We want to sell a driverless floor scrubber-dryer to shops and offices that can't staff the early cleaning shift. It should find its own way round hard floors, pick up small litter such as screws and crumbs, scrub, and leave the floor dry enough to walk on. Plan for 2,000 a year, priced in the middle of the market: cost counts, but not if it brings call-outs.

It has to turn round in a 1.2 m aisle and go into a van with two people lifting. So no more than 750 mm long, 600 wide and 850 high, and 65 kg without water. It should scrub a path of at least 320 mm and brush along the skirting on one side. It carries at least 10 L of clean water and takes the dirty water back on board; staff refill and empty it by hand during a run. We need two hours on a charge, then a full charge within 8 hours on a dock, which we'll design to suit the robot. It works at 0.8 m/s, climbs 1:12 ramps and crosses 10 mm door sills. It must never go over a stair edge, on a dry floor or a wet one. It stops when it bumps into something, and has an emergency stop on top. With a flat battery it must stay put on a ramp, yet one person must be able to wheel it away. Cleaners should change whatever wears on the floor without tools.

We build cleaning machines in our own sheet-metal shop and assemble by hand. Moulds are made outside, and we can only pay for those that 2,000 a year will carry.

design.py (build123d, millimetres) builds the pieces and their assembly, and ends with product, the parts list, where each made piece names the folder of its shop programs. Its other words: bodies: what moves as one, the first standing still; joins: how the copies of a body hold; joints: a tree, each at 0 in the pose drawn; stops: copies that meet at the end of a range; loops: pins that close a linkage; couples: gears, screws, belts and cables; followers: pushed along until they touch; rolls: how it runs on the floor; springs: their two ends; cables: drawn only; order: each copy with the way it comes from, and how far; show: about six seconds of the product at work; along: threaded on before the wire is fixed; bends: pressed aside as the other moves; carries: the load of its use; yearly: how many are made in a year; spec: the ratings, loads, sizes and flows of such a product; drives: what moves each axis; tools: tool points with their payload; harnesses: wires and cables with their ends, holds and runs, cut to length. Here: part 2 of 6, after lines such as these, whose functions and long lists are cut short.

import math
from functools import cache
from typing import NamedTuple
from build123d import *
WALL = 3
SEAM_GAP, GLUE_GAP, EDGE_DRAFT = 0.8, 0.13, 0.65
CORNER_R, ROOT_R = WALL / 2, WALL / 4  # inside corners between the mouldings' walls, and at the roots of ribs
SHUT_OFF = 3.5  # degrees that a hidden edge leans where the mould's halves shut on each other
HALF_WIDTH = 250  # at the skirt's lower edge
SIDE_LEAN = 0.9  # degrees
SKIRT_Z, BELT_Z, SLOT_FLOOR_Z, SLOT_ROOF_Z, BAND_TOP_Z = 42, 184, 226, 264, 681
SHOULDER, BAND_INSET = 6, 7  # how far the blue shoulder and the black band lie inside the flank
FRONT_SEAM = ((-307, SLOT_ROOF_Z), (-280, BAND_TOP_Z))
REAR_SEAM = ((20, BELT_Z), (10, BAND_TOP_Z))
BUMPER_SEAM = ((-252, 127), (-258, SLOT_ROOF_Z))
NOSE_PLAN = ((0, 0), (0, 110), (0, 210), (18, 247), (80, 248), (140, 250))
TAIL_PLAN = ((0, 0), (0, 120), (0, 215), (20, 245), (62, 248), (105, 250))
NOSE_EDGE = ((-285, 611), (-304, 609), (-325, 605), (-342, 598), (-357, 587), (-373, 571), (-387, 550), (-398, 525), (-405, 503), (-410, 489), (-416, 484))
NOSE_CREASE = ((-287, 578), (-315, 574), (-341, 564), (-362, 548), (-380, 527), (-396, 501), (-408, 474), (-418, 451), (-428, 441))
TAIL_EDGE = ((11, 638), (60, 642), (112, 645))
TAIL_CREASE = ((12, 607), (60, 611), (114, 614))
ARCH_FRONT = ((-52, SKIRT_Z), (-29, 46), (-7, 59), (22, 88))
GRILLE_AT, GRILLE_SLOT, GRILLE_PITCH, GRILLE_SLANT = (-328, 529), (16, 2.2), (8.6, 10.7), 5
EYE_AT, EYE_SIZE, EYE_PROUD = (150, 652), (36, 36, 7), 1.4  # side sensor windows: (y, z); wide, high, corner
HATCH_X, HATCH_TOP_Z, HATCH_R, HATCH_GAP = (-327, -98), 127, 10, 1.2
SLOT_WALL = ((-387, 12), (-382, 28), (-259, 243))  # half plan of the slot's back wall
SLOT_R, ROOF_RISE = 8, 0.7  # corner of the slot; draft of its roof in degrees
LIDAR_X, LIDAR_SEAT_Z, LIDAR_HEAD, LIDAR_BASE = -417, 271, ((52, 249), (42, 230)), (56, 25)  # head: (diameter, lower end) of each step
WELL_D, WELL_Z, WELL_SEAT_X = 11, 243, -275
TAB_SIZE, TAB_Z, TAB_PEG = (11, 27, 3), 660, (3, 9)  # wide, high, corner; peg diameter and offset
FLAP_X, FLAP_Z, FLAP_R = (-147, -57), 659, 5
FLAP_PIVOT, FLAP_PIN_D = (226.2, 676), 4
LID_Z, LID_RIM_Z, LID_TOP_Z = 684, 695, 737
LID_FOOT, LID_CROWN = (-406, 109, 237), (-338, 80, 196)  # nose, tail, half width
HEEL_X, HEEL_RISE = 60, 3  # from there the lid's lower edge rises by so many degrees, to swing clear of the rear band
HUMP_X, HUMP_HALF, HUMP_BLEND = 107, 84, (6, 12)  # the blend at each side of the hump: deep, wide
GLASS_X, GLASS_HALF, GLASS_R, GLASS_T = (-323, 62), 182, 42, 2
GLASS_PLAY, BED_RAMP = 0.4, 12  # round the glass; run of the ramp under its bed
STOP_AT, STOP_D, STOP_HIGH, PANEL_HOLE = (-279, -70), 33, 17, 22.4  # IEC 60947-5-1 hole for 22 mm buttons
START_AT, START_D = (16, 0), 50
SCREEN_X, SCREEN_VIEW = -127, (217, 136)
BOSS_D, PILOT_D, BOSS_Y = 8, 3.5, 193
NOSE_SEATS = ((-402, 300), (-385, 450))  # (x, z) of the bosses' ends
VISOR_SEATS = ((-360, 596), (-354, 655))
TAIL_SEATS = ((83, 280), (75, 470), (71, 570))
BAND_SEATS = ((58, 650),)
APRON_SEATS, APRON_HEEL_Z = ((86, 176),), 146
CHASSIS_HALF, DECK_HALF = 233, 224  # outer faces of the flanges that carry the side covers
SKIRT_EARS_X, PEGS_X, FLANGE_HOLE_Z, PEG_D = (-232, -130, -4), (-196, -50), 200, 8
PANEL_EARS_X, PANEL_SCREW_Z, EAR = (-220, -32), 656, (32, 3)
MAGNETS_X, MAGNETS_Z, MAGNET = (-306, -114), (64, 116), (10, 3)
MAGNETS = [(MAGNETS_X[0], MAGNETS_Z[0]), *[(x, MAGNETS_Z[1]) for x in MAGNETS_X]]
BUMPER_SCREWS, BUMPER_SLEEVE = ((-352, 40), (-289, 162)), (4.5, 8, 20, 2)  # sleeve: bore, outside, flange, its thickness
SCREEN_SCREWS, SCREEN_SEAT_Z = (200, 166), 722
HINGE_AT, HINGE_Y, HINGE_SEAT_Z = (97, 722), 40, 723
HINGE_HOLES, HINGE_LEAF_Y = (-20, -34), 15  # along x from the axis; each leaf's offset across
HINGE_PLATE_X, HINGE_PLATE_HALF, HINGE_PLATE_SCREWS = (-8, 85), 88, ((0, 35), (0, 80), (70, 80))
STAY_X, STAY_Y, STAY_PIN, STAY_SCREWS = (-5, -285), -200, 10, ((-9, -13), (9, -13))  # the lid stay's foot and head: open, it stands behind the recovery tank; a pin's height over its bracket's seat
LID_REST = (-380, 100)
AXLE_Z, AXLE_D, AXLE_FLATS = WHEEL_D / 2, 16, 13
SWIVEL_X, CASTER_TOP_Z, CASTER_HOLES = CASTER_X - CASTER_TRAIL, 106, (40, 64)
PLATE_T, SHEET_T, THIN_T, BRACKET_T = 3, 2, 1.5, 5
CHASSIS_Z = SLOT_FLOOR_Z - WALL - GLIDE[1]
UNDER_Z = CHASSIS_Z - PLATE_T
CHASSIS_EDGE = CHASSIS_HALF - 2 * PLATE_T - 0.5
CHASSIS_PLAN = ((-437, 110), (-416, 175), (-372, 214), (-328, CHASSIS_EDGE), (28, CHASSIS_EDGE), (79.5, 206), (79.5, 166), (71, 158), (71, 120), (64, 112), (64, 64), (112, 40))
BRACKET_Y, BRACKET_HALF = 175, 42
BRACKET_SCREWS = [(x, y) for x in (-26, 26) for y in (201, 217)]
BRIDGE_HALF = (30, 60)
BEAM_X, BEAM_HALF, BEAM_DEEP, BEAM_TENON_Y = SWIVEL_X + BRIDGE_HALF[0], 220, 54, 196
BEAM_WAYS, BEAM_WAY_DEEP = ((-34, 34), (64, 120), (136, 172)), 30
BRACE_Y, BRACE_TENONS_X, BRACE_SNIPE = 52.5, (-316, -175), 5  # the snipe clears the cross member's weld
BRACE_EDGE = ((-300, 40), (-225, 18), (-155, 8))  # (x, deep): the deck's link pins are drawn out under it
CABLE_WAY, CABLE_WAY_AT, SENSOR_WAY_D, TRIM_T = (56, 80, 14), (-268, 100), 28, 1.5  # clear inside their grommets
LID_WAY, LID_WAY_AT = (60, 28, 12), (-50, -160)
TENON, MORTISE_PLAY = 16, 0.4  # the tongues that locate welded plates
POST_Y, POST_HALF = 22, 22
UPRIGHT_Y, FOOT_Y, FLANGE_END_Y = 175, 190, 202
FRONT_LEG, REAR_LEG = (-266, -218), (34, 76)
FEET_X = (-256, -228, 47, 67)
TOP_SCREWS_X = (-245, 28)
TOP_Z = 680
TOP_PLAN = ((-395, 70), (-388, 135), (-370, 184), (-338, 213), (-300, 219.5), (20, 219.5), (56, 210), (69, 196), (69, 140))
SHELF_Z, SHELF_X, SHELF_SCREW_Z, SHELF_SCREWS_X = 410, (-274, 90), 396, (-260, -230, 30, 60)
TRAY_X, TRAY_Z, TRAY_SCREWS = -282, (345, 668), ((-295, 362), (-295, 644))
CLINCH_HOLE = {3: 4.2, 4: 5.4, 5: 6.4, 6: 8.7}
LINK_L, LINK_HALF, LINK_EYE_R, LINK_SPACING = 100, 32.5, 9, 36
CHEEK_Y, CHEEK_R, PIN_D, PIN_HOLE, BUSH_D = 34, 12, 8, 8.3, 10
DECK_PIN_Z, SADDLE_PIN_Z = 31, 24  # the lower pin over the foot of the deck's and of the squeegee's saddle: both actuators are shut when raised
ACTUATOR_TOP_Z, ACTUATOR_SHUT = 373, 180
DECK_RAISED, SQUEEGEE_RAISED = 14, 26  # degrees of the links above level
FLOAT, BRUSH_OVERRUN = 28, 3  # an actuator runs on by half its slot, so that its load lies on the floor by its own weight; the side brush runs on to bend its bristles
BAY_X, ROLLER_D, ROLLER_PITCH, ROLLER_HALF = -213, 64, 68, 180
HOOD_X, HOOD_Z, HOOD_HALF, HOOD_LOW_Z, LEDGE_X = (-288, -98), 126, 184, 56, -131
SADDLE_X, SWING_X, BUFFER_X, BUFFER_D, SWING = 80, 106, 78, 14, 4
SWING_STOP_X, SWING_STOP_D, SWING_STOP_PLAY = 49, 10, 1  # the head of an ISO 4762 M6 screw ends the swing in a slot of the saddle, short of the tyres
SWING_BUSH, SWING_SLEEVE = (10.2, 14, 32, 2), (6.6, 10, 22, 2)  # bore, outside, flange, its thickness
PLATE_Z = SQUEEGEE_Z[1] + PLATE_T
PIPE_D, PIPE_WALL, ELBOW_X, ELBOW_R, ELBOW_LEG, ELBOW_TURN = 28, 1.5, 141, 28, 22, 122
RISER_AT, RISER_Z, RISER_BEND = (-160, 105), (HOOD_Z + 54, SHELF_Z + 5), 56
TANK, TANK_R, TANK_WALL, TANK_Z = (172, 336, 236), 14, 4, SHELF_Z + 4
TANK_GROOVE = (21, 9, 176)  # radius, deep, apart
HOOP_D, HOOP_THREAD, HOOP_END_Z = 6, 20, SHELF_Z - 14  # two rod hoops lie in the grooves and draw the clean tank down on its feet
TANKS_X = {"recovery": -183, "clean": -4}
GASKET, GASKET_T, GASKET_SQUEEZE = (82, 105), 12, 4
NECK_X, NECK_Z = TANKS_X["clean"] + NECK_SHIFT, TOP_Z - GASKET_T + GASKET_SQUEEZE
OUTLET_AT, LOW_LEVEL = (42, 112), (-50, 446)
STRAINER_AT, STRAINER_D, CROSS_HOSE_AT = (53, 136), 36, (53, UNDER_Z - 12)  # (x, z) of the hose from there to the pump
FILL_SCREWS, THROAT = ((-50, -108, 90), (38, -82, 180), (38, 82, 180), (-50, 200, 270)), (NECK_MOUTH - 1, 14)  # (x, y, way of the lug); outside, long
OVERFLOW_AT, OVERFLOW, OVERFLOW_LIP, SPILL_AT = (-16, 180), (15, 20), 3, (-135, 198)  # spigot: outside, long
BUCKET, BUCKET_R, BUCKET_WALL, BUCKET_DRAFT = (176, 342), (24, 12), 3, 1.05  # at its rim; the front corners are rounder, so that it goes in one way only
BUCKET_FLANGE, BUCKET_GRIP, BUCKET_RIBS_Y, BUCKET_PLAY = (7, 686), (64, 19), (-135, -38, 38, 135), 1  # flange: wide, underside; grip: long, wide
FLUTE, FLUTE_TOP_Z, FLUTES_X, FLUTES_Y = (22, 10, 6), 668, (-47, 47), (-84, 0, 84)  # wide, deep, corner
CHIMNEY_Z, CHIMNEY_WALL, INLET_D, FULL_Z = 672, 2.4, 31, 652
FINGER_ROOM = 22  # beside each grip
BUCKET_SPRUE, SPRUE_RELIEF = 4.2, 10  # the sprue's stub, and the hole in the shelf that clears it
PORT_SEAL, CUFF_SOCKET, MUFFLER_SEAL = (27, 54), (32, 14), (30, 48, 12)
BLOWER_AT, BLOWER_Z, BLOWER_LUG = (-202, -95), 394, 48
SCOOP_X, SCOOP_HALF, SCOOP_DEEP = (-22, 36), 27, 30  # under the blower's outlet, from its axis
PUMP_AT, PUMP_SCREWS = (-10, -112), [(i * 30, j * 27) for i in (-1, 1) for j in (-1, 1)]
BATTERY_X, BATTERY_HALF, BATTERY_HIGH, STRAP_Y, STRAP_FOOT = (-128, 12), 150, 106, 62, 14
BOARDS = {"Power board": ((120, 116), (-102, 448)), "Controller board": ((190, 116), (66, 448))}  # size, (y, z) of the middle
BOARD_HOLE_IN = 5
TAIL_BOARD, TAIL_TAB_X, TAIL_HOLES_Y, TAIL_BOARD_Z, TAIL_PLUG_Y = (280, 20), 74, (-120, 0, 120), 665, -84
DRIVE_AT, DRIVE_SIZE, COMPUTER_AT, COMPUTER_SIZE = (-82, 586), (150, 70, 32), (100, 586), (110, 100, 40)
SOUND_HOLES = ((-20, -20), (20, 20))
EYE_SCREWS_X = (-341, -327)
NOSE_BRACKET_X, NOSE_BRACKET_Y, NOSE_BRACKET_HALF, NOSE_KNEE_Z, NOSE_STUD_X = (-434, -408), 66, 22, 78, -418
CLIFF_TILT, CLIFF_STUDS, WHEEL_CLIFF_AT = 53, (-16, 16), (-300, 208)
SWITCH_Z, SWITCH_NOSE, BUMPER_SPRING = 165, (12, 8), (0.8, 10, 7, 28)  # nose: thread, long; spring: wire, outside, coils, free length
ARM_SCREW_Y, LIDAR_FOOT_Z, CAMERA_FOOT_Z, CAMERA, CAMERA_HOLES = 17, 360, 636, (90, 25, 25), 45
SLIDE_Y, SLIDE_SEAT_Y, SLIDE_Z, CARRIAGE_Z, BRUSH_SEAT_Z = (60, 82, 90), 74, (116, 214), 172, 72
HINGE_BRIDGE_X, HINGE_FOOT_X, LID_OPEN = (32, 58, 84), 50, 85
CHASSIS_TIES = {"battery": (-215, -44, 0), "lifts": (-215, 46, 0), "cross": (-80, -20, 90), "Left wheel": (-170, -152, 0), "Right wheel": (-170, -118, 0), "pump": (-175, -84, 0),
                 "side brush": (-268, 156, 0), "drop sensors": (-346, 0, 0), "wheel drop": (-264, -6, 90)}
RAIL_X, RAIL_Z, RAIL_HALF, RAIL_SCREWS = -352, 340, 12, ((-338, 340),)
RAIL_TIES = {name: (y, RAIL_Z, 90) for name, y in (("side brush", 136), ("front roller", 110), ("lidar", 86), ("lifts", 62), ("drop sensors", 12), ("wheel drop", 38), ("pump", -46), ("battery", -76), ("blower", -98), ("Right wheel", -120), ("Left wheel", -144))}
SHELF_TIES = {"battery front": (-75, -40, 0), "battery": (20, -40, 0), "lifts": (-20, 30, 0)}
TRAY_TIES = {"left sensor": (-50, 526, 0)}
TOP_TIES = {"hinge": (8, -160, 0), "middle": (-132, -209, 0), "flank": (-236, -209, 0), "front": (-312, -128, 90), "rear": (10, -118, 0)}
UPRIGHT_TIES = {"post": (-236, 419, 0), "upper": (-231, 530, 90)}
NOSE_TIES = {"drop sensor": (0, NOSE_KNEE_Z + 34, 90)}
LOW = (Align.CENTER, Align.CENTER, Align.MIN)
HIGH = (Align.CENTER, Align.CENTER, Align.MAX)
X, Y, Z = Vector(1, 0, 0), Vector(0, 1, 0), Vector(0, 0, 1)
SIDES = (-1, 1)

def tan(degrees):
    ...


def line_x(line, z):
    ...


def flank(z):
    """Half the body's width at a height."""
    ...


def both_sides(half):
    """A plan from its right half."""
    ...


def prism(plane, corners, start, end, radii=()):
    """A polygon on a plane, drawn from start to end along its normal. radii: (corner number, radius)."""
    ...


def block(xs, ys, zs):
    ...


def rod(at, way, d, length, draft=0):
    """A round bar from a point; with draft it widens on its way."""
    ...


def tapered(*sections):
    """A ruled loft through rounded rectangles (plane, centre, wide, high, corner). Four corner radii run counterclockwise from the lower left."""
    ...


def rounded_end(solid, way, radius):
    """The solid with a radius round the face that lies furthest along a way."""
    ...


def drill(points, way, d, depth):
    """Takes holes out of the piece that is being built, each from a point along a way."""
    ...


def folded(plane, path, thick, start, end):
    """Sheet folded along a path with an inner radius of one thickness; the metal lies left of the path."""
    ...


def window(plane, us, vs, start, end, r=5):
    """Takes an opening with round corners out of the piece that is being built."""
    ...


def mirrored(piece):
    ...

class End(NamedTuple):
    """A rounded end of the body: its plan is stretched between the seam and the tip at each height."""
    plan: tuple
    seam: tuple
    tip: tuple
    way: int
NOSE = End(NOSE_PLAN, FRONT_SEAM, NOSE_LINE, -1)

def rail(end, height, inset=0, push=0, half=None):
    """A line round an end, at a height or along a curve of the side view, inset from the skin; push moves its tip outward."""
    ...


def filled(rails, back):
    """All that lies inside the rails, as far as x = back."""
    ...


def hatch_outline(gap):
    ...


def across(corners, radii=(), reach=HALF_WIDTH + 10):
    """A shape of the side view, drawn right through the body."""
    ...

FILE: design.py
def slot_room(grow):
    """The air in the lidar's slot, grown into its wall and roof."""
    (x0, y0), (x1, y1) = SLOT_WALL[1:]
    far = (x1 + (x1 - x0) / 3, y1 + (y1 - y0) / 3)
    plan = both_sides([(x + 1.1 * grow, y) for x, y in (*SLOT_WALL[:2], far)] + [(-560, far[1])])
    roof = Plane((x1, 0, SLOT_ROOF_Z + 0.5 + grow), z_dir=(tan(ROOF_RISE), 0, 1))
    return prism(Plane.XY, plan, 150, 300).split(roof, Keep.BOTTOM)


def screw_well(side, grow):
    return rod((WELL_SEAT_X - WALL + grow, side * BOSS_Y, WELL_Z), -X, WELL_D + 1.6 * grow, 20, 1.5)


LINER_KNEE_X = line_x(FRONT_SEAM, LIDAR_SEAT_Z) + 1


def liner_plan(inset=0, foot=SLOT_FLOOR_Z + 0.4):
    """The outline of the slot's roof, with the lidar's notch. Ahead of the knee its flanks and the notch's sides lean."""
    rim, half, run = rail(NOSE, LIDAR_SEAT_Z, WALL + SEAM_GAP + inset), LIDAR_HEAD[0][0] / 2 + 0.6 + inset, 160
    wide, lean = (rim @ 1).Y, run * tan(SHUT_OFF)
    with BuildPart() as plan:
        add(filled([rim.moved(Location((0, 0, z - LIDAR_SEAT_Z))) for z in (foot, 320)], -250))
        add(prism(Plane.XY, both_sides([(LINER_KNEE_X + k * run, wide + k * lean) for k in SIDES]), 0, 330), mode=Mode.INTERSECT)
        add(prism(Plane.XY, both_sides([(LIDAR_X + half, half), (LIDAR_X + half - run, half + lean)]), 0, 330, ((1, half - 1), (2, half - 1))), mode=Mode.SUBTRACT)
    return plan.part


def make_slot_liner():
    with BuildPart() as liner:
        add(rounded_end(slot_room(WALL), Z, CORNER_R + WALL))
        add([screw_well(side, WALL) for side in SIDES])
        fillet(liner.edges(Select.NEW), ROOT_R)
        add(liner_plan(), mode=Mode.INTERSECT)
        add(rounded_end(slot_room(0), Z, CORNER_R), mode=Mode.SUBTRACT)
        for side in SIDES:
            add(rounded_end(screw_well(side, 0), X, ROOT_R), mode=Mode.SUBTRACT)
            add(rod((WELL_SEAT_X, side * BOSS_Y, WELL_Z), -X, 5, WALL), mode=Mode.SUBTRACT)
    return liner.part


def flank_plane(inset):
    """The left flank, inset; its normal points outward."""
    return Plane((0, inset - flank(0), 0), x_dir=X, z_dir=(0, -1, tan(SIDE_LEAN)))


def flank_slab(outer, inner):
    return prism(Plane.YZ, [(inset - flank(z), z) for inset, z in ((outer, -40), (inner, -40), (inner, 800), (outer, 800))], -420, 120)


def on_flank(spot, inset):
    return Vector(spot[0], inset - flank(spot[1]), spot[1])


def line_z(a, b, x):
    return a[1] + (b[1] - a[1]) * (x - a[0]) / (b[0] - a[0])


def shoulder_plane(inset):
    a, b, c = on_flank(NOSE_CREASE[0], inset), on_flank(TAIL_CREASE[0], inset), on_flank(NOSE_EDGE[0], inset + SHOULDER)
    return Plane(a, z_dir=(b - a).cross(c - a))


def side_body(inset, depth=80):
    return flank_slab(inset, depth).split(shoulder_plane(inset), Keep.BOTTOM)


def ear(x, root_z, root_inset, seat_y, hole_z, slope=0):
    """Adds a cranked ear, square to the cover's edge, that reaches up behind the next cover and takes a screw."""
    wide, thick = EAR
    y0, y1, knee = root_inset + WALL / 2 - flank(root_z), -seat_y, root_z + 1.5
    section = [(y0, root_z), (y1 - thick, knee), (y1 - thick, hole_z + 7), (y1, hole_z + 7), (y1, knee - WALL), (y0, root_z - WALL)]
    drafted = prism(Plane.XY, [(x + s * (wide / 2 + more), y) for s, more, y in ((-1, 0, y1 + 1), (1, 0, y1 + 1), (1, 0.13, y0 - 1), (-1, 0.13, y0 - 1))], 0, LID_Z)
    add((prism(Plane.YZ, section, x - wide, x + wide) & drafted).rotate(Axis((x, 0, root_z), Y), -slope))
    add(rod((x, y1, hole_z), -Y, 5, thick), mode=Mode.SUBTRACT)


def flank_rib(a, b, inset=0, high=8):
    """A stiffening rib behind the left flank, between two (x, z) that differ in one of them."""
    centre, wide, tall = ((a[0] + b[0]) / 2, (a[1] + b[1]) / 2), abs(b[0] - a[0]), abs(b[1] - a[1])
    return tapered((flank_plane(inset + WALL - 0.5), centre, wide + 1.8, tall + 1.8, 0), (flank_plane(inset + WALL + high), centre, wide + 1.4, tall + 1.4, 0))


EDGE_SLOPE = math.degrees(math.atan2(TAIL_EDGE[0][1] - NOSE_EDGE[0][1], TAIL_EDGE[0][0] - NOSE_EDGE[0][0]))


def panel_ear_z(x):
    return line_z(NOSE_EDGE[0], TAIL_EDGE[0], x) + 0.1


@cache
def make_left_side_panel():
    def front(z):
        return line_x(FRONT_SEAM, z) + SEAM_GAP, z

    def rear(z):
        return line_x(REAR_SEAM, z) - SEAM_GAP, z

    notch = [(line_x(BUMPER_SEAM, z), z) for z in (SLOT_ROOF_Z, BELT_Z)]
    with BuildPart() as panel:
        add(side_body(0))
        add(side_body(WALL, 90), mode=Mode.SUBTRACT)
        add(across([*notch, rear(BELT_Z), rear(TAIL_EDGE[0][1]), front(NOSE_EDGE[0][1]), front(SLOT_ROOF_Z)], ((0, SLOT_R),)), mode=Mode.INTERSECT)
        add([flank_rib((-275, z), (0, z)) for z in (300, 430, 560)])
        add([flank_rib((x, 235), (x, 565), high=7) for x in PEGS_X])
        for x in PANEL_EARS_X:
            ear(x, panel_ear_z(x), SHOULDER, DECK_HALF, PANEL_SCREW_Z, EDGE_SLOPE)
        for x in PEGS_X:
            tip, long = (x, 8 - CHASSIS_HALF, FLANGE_HOLE_Z), flank(FLANGE_HOLE_Z) - WALL - CHASSIS_HALF + 8
            add(rod(tip, -Y, PEG_D, long + 1, 0.75))
            add(rod(tip, -Y, PEG_D - 3, long, -0.75), mode=Mode.SUBTRACT)
    return panel.part


def make_right_side_panel():
    return mirrored(make_left_side_panel())


@cache
def make_left_skirt():
    top = BELT_Z - SEAM_GAP
    with BuildPart() as skirt:
        with BuildSketch(Plane.XZ):
            with BuildLine():
                end = (line_x(REAR_SEAM, ARCH_FRONT[-1][1]) - SEAM_GAP, ARCH_FRONT[-1][1] - 1)
                Spline(*ARCH_FRONT[:-1], end, tangents=((1, 0), (1, 1.2)))
                Polyline(end, (line_x(REAR_SEAM, top) - SEAM_GAP, top), *[(line_x(BUMPER_SEAM, z), z) for z in (top, SKIRT_Z)], ARCH_FRONT[0])
            make_face()
        extrude(amount=HALF_WIDTH + 10, both=True)
        add(flank_slab(0, WALL), mode=Mode.INTERSECT)
        add(across(*hatch_outline(0)), mode=Mode.SUBTRACT)
        add(flank_rib((-245, 140), (10, 140)))
        add([flank_rib((x, low), (x, 172), high=7) for x, low in ((-88, 50), (-40, 56), (0, 78))])
        for x in SKIRT_EARS_X:
            ear(x, top, 0, CHASSIS_HALF, FLANGE_HOLE_Z)
    return skirt.part


def make_right_skirt():
    return mirrored(make_left_skirt())


@cache
def make_left_hatch():
    with BuildPart() as hatch:
        add(flank_slab(0, WALL))
        add(across(*hatch_outline(HATCH_GAP)), mode=Mode.INTERSECT)
        split(bisect_by=Plane.XY.offset(SKIRT_Z))
        add([flank_rib((HATCH_X[0] + 12, z), (HATCH_X[1] - 12, z), high=5) for z in (52, 100)])
        fillet(hatch.edges(Select.NEW), ROOT_R)
        for x, z in MAGNETS:
            mouth, long = (x, -CHASSIS_HALF, z), flank(z) - CHASSIS_HALF - WALL
            add(rod(mouth, -Y, MAGNET[0] + 3.4, long + 1, 1))
            fillet(hatch.edges(Select.NEW), ROOT_R)
            add(rod(mouth, -Y, MAGNET[0] + 0.1, MAGNET[1]), mode=Mode.SUBTRACT)
            add(rounded_end(rod(mouth, -Y, MAGNET[0] - 1, long, -1), -Y, ROOT_R), mode=Mode.SUBTRACT)
    return hatch.part


def make_right_hatch():
    return mirrored(make_left_hatch())


TABS_X = (line_x(FRONT_SEAM, TAB_Z) + TAB_SIZE[0] / 2 + 3, line_x(REAR_SEAM, TAB_Z) - TAB_SIZE[0] / 2 - 2.5)
TAB_FLOOR_Y = DECK_HALF + 2.5
TAB_HIGH = 6


def tab_pocket(x, grow):
    wide, high, corner = TAB_SIZE
    return tapered(*[(Plane.XZ.offset(y), (x, TAB_Z), wide + 2 * more, high + 2 * more, corner + more) for y, more in ((TAB_FLOOR_Y - 1.25 * grow, grow), (TAB_FLOOR_Y + 10, grow + 0.25))])


@cache
def make_left_side_band():
    low = [(x, z + SEAM_GAP) for x, z in (NOSE_EDGE[0], TAIL_EDGE[0])]
    outline = [(line_x(FRONT_SEAM, z) + SEAM_GAP, z) for z in (BAND_TOP_Z, low[0][1])] + [(line_x(REAR_SEAM, z) - SEAM_GAP, z) for z in (low[1][1], BAND_TOP_Z)]
    (x0, x1), (pivot_y, pivot_z) = FLAP_X, FLAP_PIVOT
    with BuildPart() as band:
        add(flank_slab(BAND_INSET, BAND_INSET + WALL))
        for x in TABS_X:
            add(tab_pocket(x, 2) & flank_slab(BAND_INSET + 1, 30))
            add(tab_pocket(x, 0), mode=Mode.SUBTRACT)
            add([rod((x, -DECK_HALF, TAB_Z + k * TAB_PEG[1]), -Y, TAB_PEG[0] if k else 5, 3) for k in (-1, 0, 1)], mode=Mode.SUBTRACT)
        for x in (x0 - 2.5, x1 + 2.5):  # forks for the flap's pins
            add(tapered((Plane.XZ.offset(DECK_HALF + 7), (x, pivot_z), 2.2, 10, 0), (Plane.XZ.offset(DECK_HALF + 0.2), (x, pivot_z), 2, 9.8, 0)))
            add(tapered(*[(Plane.XZ.offset(y), (x, pivot_z), 4, FLAP_PIN_D + play, 0) for y, play in ((pivot_y + FLAP_PIN_D / 2 + 0.15, 0.25), (DECK_HALF, 0.4))]), mode=Mode.SUBTRACT)
        add(across(outline), mode=Mode.INTERSECT)
        add(across([(x0, FLAP_Z), (x1, FLAP_Z), (x1, LID_Z), (x0, LID_Z)], ((0, FLAP_R), (1, FLAP_R))), mode=Mode.SUBTRACT)
    return band.part


def make_right_side_band():
    return mirrored(make_left_side_band())


def make_flap():
    """Hangs shut over the finger notch under the lid's rim, and folds out. Origin on its pivot; the outside is -y."""
    half, (pivot_y, pivot_z) = (FLAP_X[1] - FLAP_X[0]) / 2 - SEAM_GAP, FLAP_PIVOT
    face, low, top = flank(pivot_z) - BAND_INSET - pivot_y, FLAP_Z + SEAM_GAP - pivot_z, 3.5
    with BuildPart() as flap:
        add(prism(Plane.XZ, [(-half, low), (half, low), (half, top), (-half, top)], face - 2.5, face, ((0, FLAP_R - 1), (1, FLAP_R - 1))))
        for side in SIDES:
            add(tapered(*[(Plane.XZ.offset(y), (side * (half - 0.9 - more), 0), 2 + more, FLAP_PIN_D + 0.1 + more, 0) for y, more in ((face - 2.5, 0.2), (0, 0))]))
            add(rod((side * (half - 1.8), 0, 0), side * X, FLAP_PIN_D, 7.8))
            add(rod((side * (half - 8), pivot_y - DECK_HALF, low + 4), -Y, 2, face + 0.2, 1))  # rests on the top deck's flange
    return flap.part


def make_screw_tab():
    """Soft cap over a band's screw; z points out of the body."""
    wide, high, corner = TAB_SIZE
    with BuildPart() as tab:
        with BuildSketch():
            RectangleRounded(wide - 0.6, high - 0.6, corner)
        extrude(amount=TAB_HIGH, taper=2)
        Cylinder(4.1, TAB_HIGH - 2.5, align=LOW, mode=Mode.SUBTRACT)
        with Locations((0, TAB_PEG[1]), (0, -TAB_PEG[1])):
            Cylinder(TAB_PEG[0] / 2 + 0.15, 2.3, align=HIGH)
    return tab.part


def lid_outline(z, nose, tail, half):
    ends = [rail(End(plan, ((seam, 0), (seam, 1)), ((tip, 0), (tip, 1)), way), z, half=half)
            for plan, seam, tip, way in ((NOSE_PLAN, FRONT_SEAM[1][0], nose, -1), (TAIL_PLAN, REAR_SEAM[1][0], tail, 1))]
    return Wire([*ends, *(Edge.make_line(ends[0] @ t, ends[1] @ t) for t in (0, 1))])


def hump_blend(inset):
    """Runs up the lid's chamfer on both sides of the hump."""
    deep, wide = HUMP_BLEND
    rows = ((LID_RIM_Z - inset + 1, HUMP_X - 2, HUMP_HALF - 0.5), (LID_RIM_Z + 14 - inset / 3, HUMP_X - 2.5, HUMP_HALF - 1.5), (LID_TOP_Z - 1 - inset, LID_CROWN[1] + deep + inset / 2, HUMP_HALF - 1))
    plans = [at_z(both_sides([(x - 2 * deep - inset, y + 2 * wide), (x - inset, y)]), z) for z, x, y in rows]
    return Solid.make_loft([Wire.make_polygon(plan) for plan in plans], ruled=True)


def lid_dome(inset, foot):
    def drawn_in(outline, by):
        return outline[0] + by, outline[1] - by, outline[2] - by

    levels = ((foot, drawn_in(LID_FOOT, inset - (LID_Z - foot) * tan(2))), (LID_RIM_Z - 0.4 * inset, drawn_in(LID_FOOT, inset + 0.4)), (LID_TOP_Z - inset, drawn_in(LID_CROWN, 0.4 * inset)))
    return Solid.make_loft([lid_outline(z, *outline) for z, outline in levels], ruled=True)


def lid_hump(inset):
    return tapered(*[(Plane.XY.offset(z), (HUMP_X - 30, 0), 60 - 2 * (inset - more), 2 * (HUMP_HALF + 6 * more - inset), 6 - inset) for z, more in ((LID_RIM_Z - inset, 0.5), (LID_TOP_Z - 0.5 - inset, 0))])


def lid_body(inset, foot=LID_Z):
    return lid_dome(inset, foot) + lid_hump(inset) + hump_blend(inset)


def glass_bed(grow, flare=0.2):
    middle, long, play = (sum(GLASS_X) / 2, 0), GLASS_X[1] - GLASS_X[0], GLASS_PLAY + grow / 4
    return tapered(*[(Plane.XY.offset(z), middle, long + 2 * more, 2 * (GLASS_HALF + more), GLASS_R + more) for z, more in ((LID_TOP_Z - GLASS_T - grow, play), (LID_TOP_Z + 1, play + flare))])


def lid_hollow():
    """The room under the lid. The glass's bed runs into the crown by a ramp."""
    with BuildPart() as hollow:
        add(lid_dome(WALL, LID_Z - 1))
        _, _, rim, _, crown = hollow.edges().group_by(Axis.Z, tol_digits=1)
        fillet(rim + crown, WALL)
        add(rounded_end(lid_hump(WALL), Z, CORNER_R))
        add(hump_blend(WALL))
        add(glass_bed(WALL, BED_RAMP), mode=Mode.SUBTRACT)
    return hollow.part


SCREEN_HOLES = [(SCREEN_X + i * SCREEN_SCREWS[0] / 2, j * SCREEN_SCREWS[1] / 2) for i in SIDES for j in SIDES]
LID_HINGE_HOLES = [(HINGE_AT[0] + dx, side * HINGE_Y + HINGE_LEAF_Y) for side in SIDES for dx in HINGE_HOLES]
DECK_STAY_HOLES, LID_STAY_HOLES = [[(x - u, STAY_Y - v) for u, v in STAY_SCREWS] for x in STAY_X]
HEEL = Plane((HEEL_X, 0, LID_Z), z_dir=Z.rotate(Axis.Y, -HEEL_RISE))


def make_lid():
    with BuildPart() as lid:
        add(lid_body(0))
        add(lid_hollow(), mode=Mode.SUBTRACT)
        split(bisect_by=HEEL)
        inside = lid_body(WALL / 2, LID_Z - 1)
        for x, y in both_sides([LID_REST]):  # ribs that stand on the buffers
            add(tapered((Plane.XY.offset(LID_Z), (x - 10, y), 40, 1.8, 0), (Plane.XY.offset(LID_TOP_Z), (x - 10, y), 41.1, 2.9, 0)) & inside)
        (x0, y0), _, (x1, y1) = HINGE_PLATE_SCREWS
        for side in SIDES:  # ribs between the hinge plate's bosses
            for at, long, wide in ((((x0 + x1) / 2, side * y1), x1 - x0, 0), ((x0, side * (y0 + y1) / 2), 0, y1 - y0)):
                add(tapered(*[(Plane.XY.offset(z), at, long + thick, wide + thick, 0) for z, thick in ((HINGE_SEAT_Z + SHEET_T + 0.5, 1.5), (LID_TOP_Z - 2.7, 1.8))]))
        for holes, seat in ((SCREEN_HOLES + LID_STAY_HOLES, SCREEN_SEAT_Z), (both_sides(HINGE_PLATE_SCREWS), HINGE_SEAT_Z + SHEET_T)):
            add([rod((x, y, seat), Z, BOSS_D, LID_TOP_Z - 2.5 - seat, 0.75) for x, y in holes])
            add([rod((x, y, seat), Z, PILOT_D, 10.5, -0.55) for x, y in holes], mode=Mode.SUBTRACT)
        add(rounded_end(glass_bed(0), -Z, GLASS_PLAY), mode=Mode.SUBTRACT)
        with BuildSketch(Plane.XY.offset(LID_TOP_Z)):
            with Locations((SCREEN_X, 0)):
                RectangleRounded(SCREEN_VIEW[0] + 14, SCREEN_VIEW[1] + 14, 3)
            with Locations(STOP_AT, START_AT):
                Circle(PANEL_HOLE / 2)
        extrude(amount=-GLASS_T - WALL, mode=Mode.SUBTRACT)
    return lid.part


def make_top_glass():
    with BuildPart() as glass:
        with BuildSketch():
            with Locations((sum(GLASS_X) / 2, 0)):
                RectangleRounded(GLASS_X[1] - GLASS_X[0], 2 * GLASS_HALF, GLASS_R)
            with Locations(STOP_AT, START_AT):
                Circle(PANEL_HOLE / 2, mode=Mode.SUBTRACT)
        extrude(amount=GLASS_T)
    return glass.part


# ================================================================ frame
DECK_PIN = Vector(BAY_X, 0, HOOD_Z + DECK_PIN_Z)  # the lower pins of each lift
DECK_PIVOT = DECK_PIN - X.rotate(Axis.Y, -DECK_RAISED) * LINK_L
SQUEEGEE_PIN = Vector(SADDLE_X, 0, PLATE_Z + SWING_BUSH[3] + SADDLE_PIN_Z)
SQUEEGEE_PIVOT = SQUEEGEE_PIN - X.rotate(Axis.Y, -SQUEEGEE_RAISED) * LINK_L
STRAP_HOLES = [(x, side * STRAP_Y) for x in (BATTERY_X[0] - STRAP_FOOT, BATTERY_X[1] + STRAP_FOOT) for side in SIDES]
RISER_HOLES = [(RISER_AT[0], RISER_AT[1] + side * 27) for side in SIDES]
CLIFF_HOLES = [(WHEEL_CLIFF_AT[0] + dx, side * WHEEL_CLIFF_AT[1]) for side in SIDES for dx in CLIFF_STUDS]
NOSE_STUDS_Y = (-13, 13)
NOSE_HOLES = [(NOSE_STUD_X, side * NOSE_BRACKET_Y + dy) for side in SIDES for dy in NOSE_STUDS_Y]
PUMP_HOLES = [(PUMP_AT[0] + x, PUMP_AT[1] + y) for x, y in PUMP_SCREWS]
FOOT_HOLES = both_sides([(x, FOOT_Y) for x in FEET_X])
SCOOP_TENON_X = SCOOP_X[1] - TENON
MUFFLER_AT, SENSOR_WAY_AT = (BLOWER_AT[0] + 102, -190), (BEAM_X + 25, 0)


def at_z(spots, z):
    return [(x, y, z) for x, y in spots]


def at_y(spots, y):
    return [(x, y, z) for x, z in spots]


def at_x(spots, x):
    return [(x, y, z) for y, z in spots]


def around(centre, offsets):
    return [(centre[0] + u, centre[1] + v) for u, v in offsets]


def corners_of(centre, size, inset):
    return around(centre, [(i * (size[0] / 2 - inset), j * (size[1] / 2 - inset)) for i in SIDES for j in SIDES])


def grown(opening, by):
    long, wide, corner = opening
    return long + 2 * by, wide + 2 * by, corner + by


def tie_slots(plane, ties, thick):
    """Two slots beside each bridge that a cable tie goes round."""
    with BuildSketch(plane) as slots:
        for u, v, turn in ties.values():
            with Locations(Location((u, v), turn)), GridLocations(0, 9, 1, 2):
                SlotOverall(9, 3.2)
    extrude(slots.sketch, amount=thick, both=True, mode=Mode.SUBTRACT)


def make_chassis():
    edge, rear_x = CHASSIS_EDGE, APRON_SEATS[0][0]
    low, (tongue, rear_tongue) = FLANGE_HOLE_Z - 28, [z - 9 for z in MAGNETS_Z]
    skirt = [(-320, CHASSIS_Z), (-320, tongue), (MAGNETS_X[0] + 12, tongue), (MAGNETS_X[0] + 20, low), (MAGNETS_X[1] - 20, low), (MAGNETS_X[1] - 12, rear_tongue),
             (MAGNETS_X[1] + 12, rear_tongue), (MAGNETS_X[1] + 20, low), (16, low), (16, CHASSIS_Z)]
    with BuildPart() as chassis:
        add(folded(Plane.YZ, [(CHASSIS_HALF, tongue), (CHASSIS_HALF, CHASSIS_Z), (-CHASSIS_HALF, CHASSIS_Z), (-CHASSIS_HALF, tongue)], PLATE_T, -330, 30))
        add(across(skirt, [(k, 5) for k in range(1, 9)]), mode=Mode.INTERSECT)
        add(prism(Plane.XY, both_sides(CHASSIS_PLAN), UNDER_Z, CHASSIS_Z))
        for side in SIDES:
            add(folded(Plane.XZ, [(rear_x, APRON_HEEL_Z - 2), (rear_x, CHASSIS_Z), (70, CHASSIS_Z)], PLATE_T, side * (BOSS_Y - 4) - 12, side * (BOSS_Y - 4) + 12))
            drill([(x, side * edge, FLANGE_HOLE_Z) for x in SKIRT_EARS_X], side * Y, CLINCH_HOLE[4], 8)
            drill([(x, side * edge, FLANGE_HOLE_Z) for x in PEGS_X], side * Y, PEG_D + 4, 8)
        drill([(rear_x, side * BOSS_Y, APRON_SEATS[0][1]) for side in SIDES], -X, 4.8, PLATE_T)
        with BuildSketch(Plane.XY.offset(UNDER_Z)):
            mortises = [(DECK_PIVOT.X + 10, CHEEK_Y), (SQUEEGEE_PIVOT.X + 10, CHEEK_Y), (BAY_X, POST_Y), (SADDLE_X, POST_Y), (SWIVEL_X, BRIDGE_HALF[1] - PLATE_T), *[(x, BRACE_Y) for x in BRACE_TENONS_X]]
            with Locations([(x, side * (y + PLATE_T / 2)) for x, y in mortises for side in SIDES]):
                Rectangle(TENON + MORTISE_PLAY, PLATE_T + MORTISE_PLAY)
            with Locations(both_sides([(BEAM_X + PLATE_T / 2, BEAM_TENON_Y)])):
                Rectangle(PLATE_T + MORTISE_PLAY, TENON + MORTISE_PLAY)
            with Locations(around(MUFFLER_AT, both_sides([(SCOOP_TENON_X, SCOOP_HALF - PLATE_T / 2)]))):
                Rectangle(TENON + MORTISE_PLAY, PLATE_T + MORTISE_PLAY)
            holes = ((6.6, both_sides(BRACKET_SCREWS)), (CLINCH_HOLE[5], FOOT_HOLES + STRAP_HOLES), (CLINCH_HOLE[4], both_sides(BUMPER_SCREWS) + RISER_HOLES), (4, PUMP_HOLES + NOSE_HOLES), (3, CLIFF_HOLES),
                     (PIPE_D + 10, [RISER_AT]), (MUFFLER_SEAL[0], [MUFFLER_AT]), (PANEL_HOLE, [SPILL_AT, STRAINER_AT]), (SENSOR_WAY_D + 2 * TRIM_T, [SENSOR_WAY_AT]))
            for d, spots in holes:
                with Locations(spots):
                    Circle(d / 2)
            with Locations((BAY_X - 4, 0), (SADDLE_X + 1, 0)):  # the actuators hang through these
                RectangleRounded(44, 35, 12)
            with Locations(both_sides([CABLE_WAY_AT])):  # to the wheels, the deck and the side brush
                RectangleRounded(*grown(CABLE_WAY, TRIM_T))
        extrude(amount=PLATE_T, mode=Mode.SUBTRACT)
        tie_slots(Plane.XY.offset(CHASSIS_Z), CHASSIS_TIES, PLATE_T)
    return chassis.part


def make_wheel_bracket():
    """The right one; the left one is the same, turned round."""
    with BuildPart() as bracket:
        add(folded(Plane.YZ, [(CHASSIS_EDGE - 1, UNDER_Z), (BRACKET_Y - BRACKET_T, UNDER_Z), (BRACKET_Y - BRACKET_T, AXLE_Z - 20)], BRACKET_T, -BRACKET_HALF, BRACKET_HALF))
        half = [(22, AXLE_Z - 20), (BRACKET_HALF, UNDER_Z - 45), (BRACKET_HALF, UNDER_Z)]
        add(across(half + [(-x, z) for x, z in half[::-1]], ((0, 12), (5, 12))), mode=Mode.INTERSECT)
        with BuildSketch(Plane.XZ.offset(-BRACKET_Y)), Locations((0, AXLE_Z)):
            Circle(AXLE_D / 2 + 0.15)
            Rectangle(AXLE_FLATS + 0.2, AXLE_D + 1, mode=Mode.INTERSECT)
        extrude(amount=BRACKET_T, mode=Mode.SUBTRACT)
        drill(at_z(BRACKET_SCREWS, UNDER_Z), -Z, 6.6, BRACKET_T)
    return bracket.part


CLIFF_LOOK = (-Z).rotate(Axis.Y, CLIFF_TILT)
NOSE_KNEE, NOSE_FOOT_WAY = Vector(NOSE_BRACKET_X[0], 0, NOSE_KNEE_Z), X.rotate(Axis.Y, CLIFF_TILT)
CLIFF_SEAT = NOSE_KNEE + NOSE_FOOT_WAY * 15

def make_nose_bracket():
    """Hangs behind the bumper; carries a bumper switch, and a drop sensor on its slanted foot."""
    (x0, x1), toe = NOSE_BRACKET_X, CLIFF_SEAT + NOSE_FOOT_WAY * 9
    with BuildPart() as bracket:
        add(folded(Plane.XZ, [(x1, UNDER_Z), (x0, UNDER_Z), (x0, NOSE_KNEE_Z), (toe.X, toe.Z)], SHEET_T, -NOSE_BRACKET_HALF, NOSE_BRACKET_HALF))
        fillet(bracket.edges().filter_by(Axis(toe, CLIFF_LOOK)).sort_by(Axis.Z)[:2], 6)  # the caster swings past here
        drill([(NOSE_STUD_X, y, UNDER_Z) for y in NOSE_STUDS_Y], -Z, 4.8, SHEET_T)
        drill([(x0, 0, SWITCH_Z)], X, SWITCH_NOSE[0] + 0.3, SHEET_T)
        drill([CLIFF_SEAT + Y * y for y in CLIFF_STUDS], -CLIFF_LOOK, 3, SHEET_T)
        tie_slots(Plane.YZ.offset(x0), NOSE_TIES, SHEET_T)
    return bracket.part


def tenon(x, foot, way):
    """The corners of a tongue on a welded plate's edge."""
    return [(x + way * TENON / 2, foot), (x + way * TENON / 2, foot + way * (PLATE_T - 0.4)), (x - way * TENON / 2, foot + way * (PLATE_T - 0.4)), (x - way * TENON / 2, foot)]


SLIDE_HOLES = [(SWIVEL_X, SLIDE_Z[0] + 12), (SWIVEL_X, SLIDE_Z[1] - 12)]


def make_caster_bridge():
    long, half = BRIDGE_HALF
    with BuildPart() as bridge:
        add(folded(Plane.YZ, [(-half, CHASSIS_Z), (-half, CASTER_TOP_Z), (half, CASTER_TOP_Z), (half, CHASSIS_Z)], PLATE_T, SWIVEL_X - long, SWIVEL_X + long))
        add(across([(SWIVEL_X - long, 0), (SWIVEL_X + long, 0), (SWIVEL_X + long, UNDER_Z), *tenon(SWIVEL_X, UNDER_Z, 1), (SWIVEL_X - long, UNDER_Z)]), mode=Mode.INTERSECT)
        drill(at_z(corners_of((SWIVEL_X, 0), CASTER_HOLES, 0), CASTER_TOP_Z), Z, CLINCH_HOLE[6], PLATE_T)
        drill(at_y(SLIDE_HOLES, half), -Y, CLINCH_HOLE[4], PLATE_T)
    return bridge.part


def make_cross_member():
    """Leads the caster's load out to the chassis's flanges. Origin in the middle of its upper edge."""
    half, knee = BEAM_HALF, BEAM_WAYS[-1][1] + 8
    with BuildPart() as beam:
        outline = [(-half, -24), (-knee, -BEAM_DEEP), (knee, -BEAM_DEEP), (half, -24), (half, 0), *tenon(BEAM_TENON_Y, 0, 1), *tenon(-BEAM_TENON_Y, 0, 1), (-half, 0)]
        add(prism(Plane.XY, outline, 0, PLATE_T, [(k, 8) for k in range(4)]))
        for way in BEAM_WAYS:  # for the leads of the drop sensors and the side brush
            window(Plane.XY, way, (-BEAM_WAY_DEEP, 20), 0, PLATE_T, 10)
    return beam.part


def make_caster_brace():
    """Backs a leg of the caster bridge when the caster meets a sill. Origin on its upper edge, over the drive axle."""
    front, deep, tail = BEAM_X + PLATE_T, BRACE_EDGE[0][1], BRACE_EDGE[-1][0]
    tongues = [corner for x in BRACE_TENONS_X[::-1] for corner in tenon(x, 0, 1)]
    outline = [(front, -deep), *[(x, -down) for x, down in BRACE_EDGE], (tail, 0), *tongues, (front + BRACE_SNIPE, 0), (front, -BRACE_SNIPE)]
    with BuildPart() as brace:
        add(prism(Plane.XY, outline, 0, PLATE_T, ((1, 30), (2, 30), (3, 5))))
    return brace.part


def make_exhaust_scoop():
    """Turns the blower's air rearward, over the left wheel and out of its arch. Origin under the chassis, on the outlet's axis."""
    (x0, x1), half, low, edge = SCOOP_X, SCOOP_HALF, -SCOOP_DEEP, 2 * PLATE_T + 0.5
    with BuildPart() as scoop:
        add(folded(Plane.YZ, [(-half, PLATE_T), (-half, low), (half, low), (half, PLATE_T)], PLATE_T, x0 + edge, x1))
        add(across([(x0, low), (x1, low), (x1, 0), *tenon(SCOOP_TENON_X, 0, 1), (x0, 0)]), mode=Mode.INTERSECT)
        add([block((x0, x0 + edge), (side * (half - PLATE_T), side * half), (low + edge, 0)) for side in SIDES])
        add(folded(Plane.XZ, [(x0, -0.5), (x0, low), (x0 + 10, low)], PLATE_T, edge - half, half - edge))
        add(block((x0, x0 + PLATE_T), (PLATE_T + 0.5 - half, half - PLATE_T - 0.5), (low + edge, -0.5)))
    return scoop.part


def hanger(pivot):
    """A cheek under the chassis for two link pins; origin at the lower one."""
    top = UNDER_Z - pivot.Z
    with BuildPart() as cheek:
        add(prism(Plane.XY, [(-CHEEK_R, -CHEEK_R), (CHEEK_R - 2, -CHEEK_R), (34, top), *tenon(10, top, 1), (-CHEEK_R - 2, top)], 0, PLATE_T, ((0, 10), (1, 10))))
        drill([(0, 0, 0), (0, LINK_SPACING, 0)], Z, PIN_HOLE, PLATE_T)
    return cheek.part


def make_deck_hanger():
    return hanger(DECK_PIVOT)


def make_squeegee_hanger():
    return hanger(SQUEEGEE_PIVOT)


def make_actuator_post():
    foot = CHASSIS_Z - ACTUATOR_TOP_Z
    with BuildPart() as post:
        add(prism(Plane.XY, [(CHEEK_R, LINK_EYE_R + FLOAT), (-CHEEK_R, LINK_EYE_R + FLOAT), (-POST_HALF, foot), *tenon(0, foot, -1), (POST_HALF, foot)], 0, PLATE_T, ((0, 10), (1, 10))))
        with BuildSketch(), Locations((0, FLOAT / 2)):
            SlotOverall(FLOAT + PIN_D, PIN_HOLE, rotation=90)
        extrude(amount=PLATE_T, mode=Mode.SUBTRACT)
    return post.part


def make_lift_link():
    top = LINK_EYE_R + 2 * SHEET_T + 4
    with BuildPart() as link:
        add(folded(Plane.YZ, [(LINK_HALF, -LINK_EYE_R), (LINK_HALF, top), (-LINK_HALF, top), (-LINK_HALF, -LINK_EYE_R)], SHEET_T, -LINK_EYE_R, LINK_L + LINK_EYE_R))
        with BuildSketch(Plane.XZ), Locations((LINK_L / 2, 0)):
            SlotCenterToCenter(LINK_L, 2 * LINK_EYE_R)
            Rectangle(LINK_L / 2, top, align=(Align.CENTER, Align.MIN))
        extrude(amount=LINK_HALF, both=True, mode=Mode.INTERSECT)
        drill([(x, -LINK_HALF, 0) for x in (0, LINK_L)], Y, BUSH_D, 2 * LINK_HALF)
    return link.part


def saddle(pin_z):
    """A U for the moving ends of two links; origin under its web, below the pins."""
    half, top = CHEEK_Y + PLATE_T, pin_z + LINK_SPACING + CHEEK_R
    with BuildPart() as fork:
        add(folded(Plane.YZ, [(-half, top), (-half, 0), (half, 0), (half, top)], PLATE_T, -CHEEK_R, CHEEK_R))
        add(across([(-CHEEK_R, 0), (CHEEK_R, 0), (CHEEK_R, top), (-CHEEK_R, top)], ((2, 10), (3, 10))), mode=Mode.INTERSECT)
        drill([(0, -half, pin_z + z) for z in (0, LINK_SPACING)], Y, PIN_HOLE, 2 * half)
    return fork.part


def make_deck_saddle():
    with BuildPart() as fork:
        add(saddle(DECK_PIN_Z))
        with BuildSketch():
            RectangleRounded(110, 2 * (CHEEK_Y - 4), 8)
        extrude(amount=PLATE_T)
    return fork.part


def make_squeegee_saddle():
    reach, stop = SWING_X - SADDLE_X, SWING_STOP_X - SADDLE_X
    travel = round(2 * (reach - stop) * tan(SWING))
    plan = both_sides([(stop - 12, 16), (-CHEEK_R - 3, 16), (-CHEEK_R, CHEEK_Y - 4), (CHEEK_R, CHEEK_Y - 4), (reach + 14, 20)])
    with BuildPart() as fork:
        add(saddle(SADDLE_PIN_Z))
        add(prism(Plane.XY, plan, 0, PLATE_T, ((4, 5), (5, 5))))
        with BuildSketch(), Locations((stop, 0)):
            SlotOverall(SWING_STOP_D + travel, SWING_STOP_D + 2 * SWING_STOP_PLAY, rotation=90)
        extrude(amount=PLATE_T, mode=Mode.SUBTRACT)
        drill([(reach, 0, 0)], Z, SWING_BUSH[1], PLATE_T)
        drill([(BUFFER_X - SADDLE_X, 0, 0)], Z, BUFFER_D, PLATE_T)
    return fork.part


def upright(outline, leg, head, seats, way):
    """Adds the left upright's web with its foot, its head, a stiffening lip and a tab for each boss of the covers."""
    y, edge = UPRIGHT_Y, 2 * SHEET_T + 0.5
    add(prism(Plane.XZ, outline, y, y + SHEET_T))
    add(folded(Plane.YZ, [(-FLANGE_END_Y, CHASSIS_Z), (-y, CHASSIS_Z), (-y, CHASSIS_Z + 10)], SHEET_T, *leg))
    add(folded(Plane.YZ, [(-y, TOP_Z - 12), (-y, TOP_Z - SHEET_T), (-FLANGE_END_Y, TOP_Z - SHEET_T)], SHEET_T, *head))
    lip = leg[way < 0] - way * edge
    add(folded(Plane.XY, [(lip, 16 - y), (lip, -y - SHEET_T), (lip + way * 10, -y - SHEET_T)][::way], SHEET_T, CHASSIS_Z + 8, SHELF_Z - 30))
    for x, z in seats:
        add(folded(Plane.XY, [(x, -FLANGE_END_Y), (x, -y), (x - way * 10, -y)][::way], SHEET_T, z - 9, z + 9))
        drill([(x, -BOSS_Y, z)], -way * X, CLINCH_HOLE[4], SHEET_T)
    drill([(x, -FOOT_Y, CHASSIS_Z) for x in FEET_X], Z, 5.5, SHEET_T)
    drill([(x, -FOOT_Y, TOP_Z) for x in TOP_SCREWS_X], -Z, 6, 2 * SHEET_T)
    drill([(x, -y, SHELF_SCREW_Z) for x in SHELF_SCREWS_X], -Y, 5, SHEET_T)


FULL_SENSOR_AT, FULL_SENSOR_SCREWS = (TANKS_X["recovery"] + FLUTES_X[0], FULL_Z - 8), ((0, -13), (0, 13))
FULL_SENSOR_PASS = (18, 17)  # the sensor goes through endwise, on its lead


def tab_edge(seats, way):
    return [(x - way * (2 * SHEET_T + 0.5), z + dz) for x, z in seats for dz in (-12, 12)]


@cache
def make_left_front_upright():
    (x0, x1), low, high = FRONT_LEG, CHASSIS_Z + 4.5, TOP_Z - 6.5
    seats = ((WELL_SEAT_X, WELL_Z), *NOSE_SEATS, *VISOR_SEATS)
    edge = tab_edge(seats, -1)
    with BuildPart() as post:
        upright([(x1, high), (x1, low), (edge[0][0], low), (edge[0][0], edge[2][1]), *edge[2:-1], (edge[-1][0], high)], (x0, x1), (-270, x1), seats, -1)
        window(Plane.XZ, (-372, -312), (364, 470), UPRIGHT_Y, FOOT_Y, 12)
        window(Plane.XZ, (-286, -244), (430, 620), UPRIGHT_Y, FOOT_Y, 12)
        window(Plane.XZ, (-320, -303), (high - 14, high + 10), UPRIGHT_Y, FOOT_Y)  # the lid's harness drops in here
        window(Plane.XZ, *[(at - size / 2, at + size / 2) for at, size in zip(FULL_SENSOR_AT, FULL_SENSOR_PASS)], UPRIGHT_Y, FOOT_Y, 2)
        for d, spots in ((5, TRAY_SCREWS + RAIL_SCREWS), (46, [GRILLE_AT]), (3.4, around(GRILLE_AT, SOUND_HOLES) + around(FULL_SENSOR_AT, FULL_SENSOR_SCREWS) + [(x, EYE_AT[1]) for x in EYE_SCREWS_X])):
            drill(at_y(spots, -UPRIGHT_Y), -Y, d, SHEET_T)
        tie_slots(Plane.XZ.offset(UPRIGHT_Y), UPRIGHT_TIES, SHEET_T)
    return post.part


def make_right_front_upright():
    return mirrored(make_left_front_upright())


@cache
def make_left_rear_upright():
    (x0, x1), low, high = REAR_LEG, CHASSIS_Z + 4.5, TOP_Z - 6.5
    seats = (*TAIL_SEATS, *BAND_SEATS)
    edge = tab_edge(seats, 1)
    with BuildPart() as post:
        upright([(12, high), (12, SHELF_Z - 26), (x0, SHELF_Z - 26), (x0, low), (x1, low), *edge[:-1], (edge[-1][0], high)], (x0, x1), (12, 44), seats, 1)
    return post.part


def make_right_rear_upright():
    return mirrored(make_left_rear_upright())


BLOWER_HOLES = corners_of(BLOWER_AT, (2 * BLOWER_LUG, 2 * BLOWER_LUG), 0)
HOOP_SPAN = TANK[0] - 2 * TANK_GROOVE[1] + HOOP_D + 1
HOOP_HOLES = corners_of((TANKS_X["clean"], 0), (HOOP_SPAN, TANK_GROOVE[2]), 0)


def make_tank_shelf():
    (x0, x1), y, low = SHELF_X, UPRIGHT_Y, SHELF_Z - 23
    with BuildPart() as shelf:
        add(folded(Plane.YZ, [(y, low), (y, SHELF_Z), (-y, SHELF_Z), (-y, low)], THIN_T, x0 + 4, x1 - 4))
        add(folded(Plane.XZ, [(x1, low + 4), (x1, SHELF_Z), (x0, SHELF_Z), (x0, low + 4)], THIN_T, 4 - y, y - 4))
        for d, spots in ((34, (RISER_AT, BLOWER_AT, OUTLET_AT)), (4.5, BLOWER_HOLES), (HOOP_D + 1, HOOP_HOLES), (SPRUE_RELIEF, [(TANKS_X["recovery"], 0)])):
            drill(at_z(spots, SHELF_Z), -Z, d, THIN_T)
        drill([(x, -y, SHELF_SCREW_Z) for x in SHELF_SCREWS_X], Y, CLINCH_HOLE[4], 2 * y)
        for x in (BAY_X, SADDLE_X):  # the actuators' posts reach up into these
            window(Plane.XY, (x - 18, x + 18), (-POST_Y - 10, POST_Y + 10), low, SHELF_Z)
        tie_slots(Plane.XY.offset(SHELF_Z), SHELF_TIES, THIN_T)
    return shelf.part


FILL_HOLES = [(x, y) for x, y, _ in FILL_SCREWS]
TOP_HOLES = both_sides([(x, FOOT_Y) for x in TOP_SCREWS_X])
BRIDGE_HOLES = [(HINGE_FOOT_X, y) for y in (-56, 0, 56)]
SIDE_HOLES = [(x, PANEL_SCREW_Z) for x in PANEL_EARS_X] + [(x, TAB_Z) for x in TABS_X]


def make_top_deck():
    y, low = DECK_HALF, PANEL_SCREW_Z - 12
    with BuildPart() as deck:
        add(prism(Plane.XY, both_sides(TOP_PLAN), TOP_Z - SHEET_T, TOP_Z))
        add(folded(Plane.YZ, [(y, low), (y, TOP_Z), (-y, TOP_Z), (-y, low)], SHEET_T, TABS_X[0] - 12, TABS_X[1] + 12))
        for tab_y in TAIL_HOLES_Y:
            add(folded(Plane.XZ, [(TAIL_TAB_X, TAIL_BOARD_Z - 8), (TAIL_TAB_X, TOP_Z), (60, TOP_Z)], SHEET_T, tab_y - (14 if tab_y else 60), tab_y + (14 if tab_y else 60)))
        drill([(TAIL_TAB_X, tab_y, TAIL_BOARD_Z) for tab_y in TAIL_HOLES_Y], -X, CLINCH_HOLE[3], SHEET_T)
        for d, spots in ((GASKET[1] + 2, [(NECK_X, 0)]), (OVERFLOW[0] + 9, [OVERFLOW_AT]), (CLINCH_HOLE[4], FILL_HOLES), (CLINCH_HOLE[5], TOP_HOLES), (5.5, BRIDGE_HOLES), (4.5, DECK_STAY_HOLES)):
            drill(at_z(spots, TOP_Z), -Z, d, SHEET_T)
        drill(at_y(SIDE_HOLES, -y), Y, CLINCH_HOLE[4], 2 * y)
        add(bucket_plan((TOP_Z - SHEET_T, BUCKET_PLAY), (TOP_Z, BUCKET_PLAY)), mode=Mode.SUBTRACT)
        x, reach = TANKS_X["recovery"], BUCKET[1] / 2 + BUCKET_GRIP[1] + FINGER_ROOM
        window(Plane.XY, (x - BUCKET_GRIP[0] / 2, x + BUCKET_GRIP[0] / 2), (-reach, reach), TOP_Z - SHEET_T, TOP_Z, 10)  # for the fingers under the tank's grips
        with BuildSketch(Plane.XY.offset(TOP_Z)), Locations(LID_WAY_AT):  # cable way from the lid
            RectangleRounded(*grown(LID_WAY, TRIM_T))
        extrude(amount=-SHEET_T, mode=Mode.SUBTRACT)
        tie_slots(Plane.XY.offset(TOP_Z), TOP_TIES, SHEET_T)
    return deck.part


def board_holes(size):
    return corners_of((0, 0), size, BOARD_HOLE_IN) + [(0, 0)]


BOARD_HOLES = [spot for size, centre in BOARDS.values() for spot in around(centre, board_holes(size))]
UNIT_HOLES = [(at[0] + side * (size[0] / 2 - 6), at[1]) for at, size in ((DRIVE_AT, DRIVE_SIZE), (COMPUTER_AT, COMPUTER_SIZE)) for side in SIDES]
ARM_HOLES = [(side * ARM_SCREW_Y, z) for z in (LIDAR_FOOT_Z, CAMERA_FOOT_Z) for side in SIDES]


def make_electronics_tray():
    y, back, front = UPRIGHT_Y, TRAY_X + SHEET_T, TRAY_X - 22
    with BuildPart() as tray:
        add(folded(Plane.XY, [(front, -y), (back, -y), (back, y), (front, y)], SHEET_T, *TRAY_Z))
        drill(at_y(TRAY_SCREWS, -y), Y, CLINCH_HOLE[4], 2 * y)
        drill(at_x(BOARD_HOLES, TRAY_X), X, CLINCH_HOLE[3], SHEET_T)
        drill(at_x(UNIT_HOLES + ARM_HOLES, TRAY_X), X, CLINCH_HOLE[4], SHEET_T)
        tie_slots(Plane.YZ.offset(TRAY_X), TRAY_TIES, SHEET_T)
    return tray.part


def make_cable_rail():
    y, back = UPRIGHT_Y, RAIL_X + 24
    with BuildPart() as rail_strip:
        add(folded(Plane.XY, [(back, y), (RAIL_X, y), (RAIL_X, -y), (back, -y)], SHEET_T, RAIL_Z - RAIL_HALF, RAIL_Z + RAIL_HALF))
        drill(at_y(RAIL_SCREWS, -y), Y, CLINCH_HOLE[4], 2 * y)
        tie_slots(Plane.YZ.offset(RAIL_X), RAIL_TIES, SHEET_T)
    return rail_strip.part


LIDAR_TOP_Z = LIDAR_SEAT_Z + LIDAR_BASE[1]
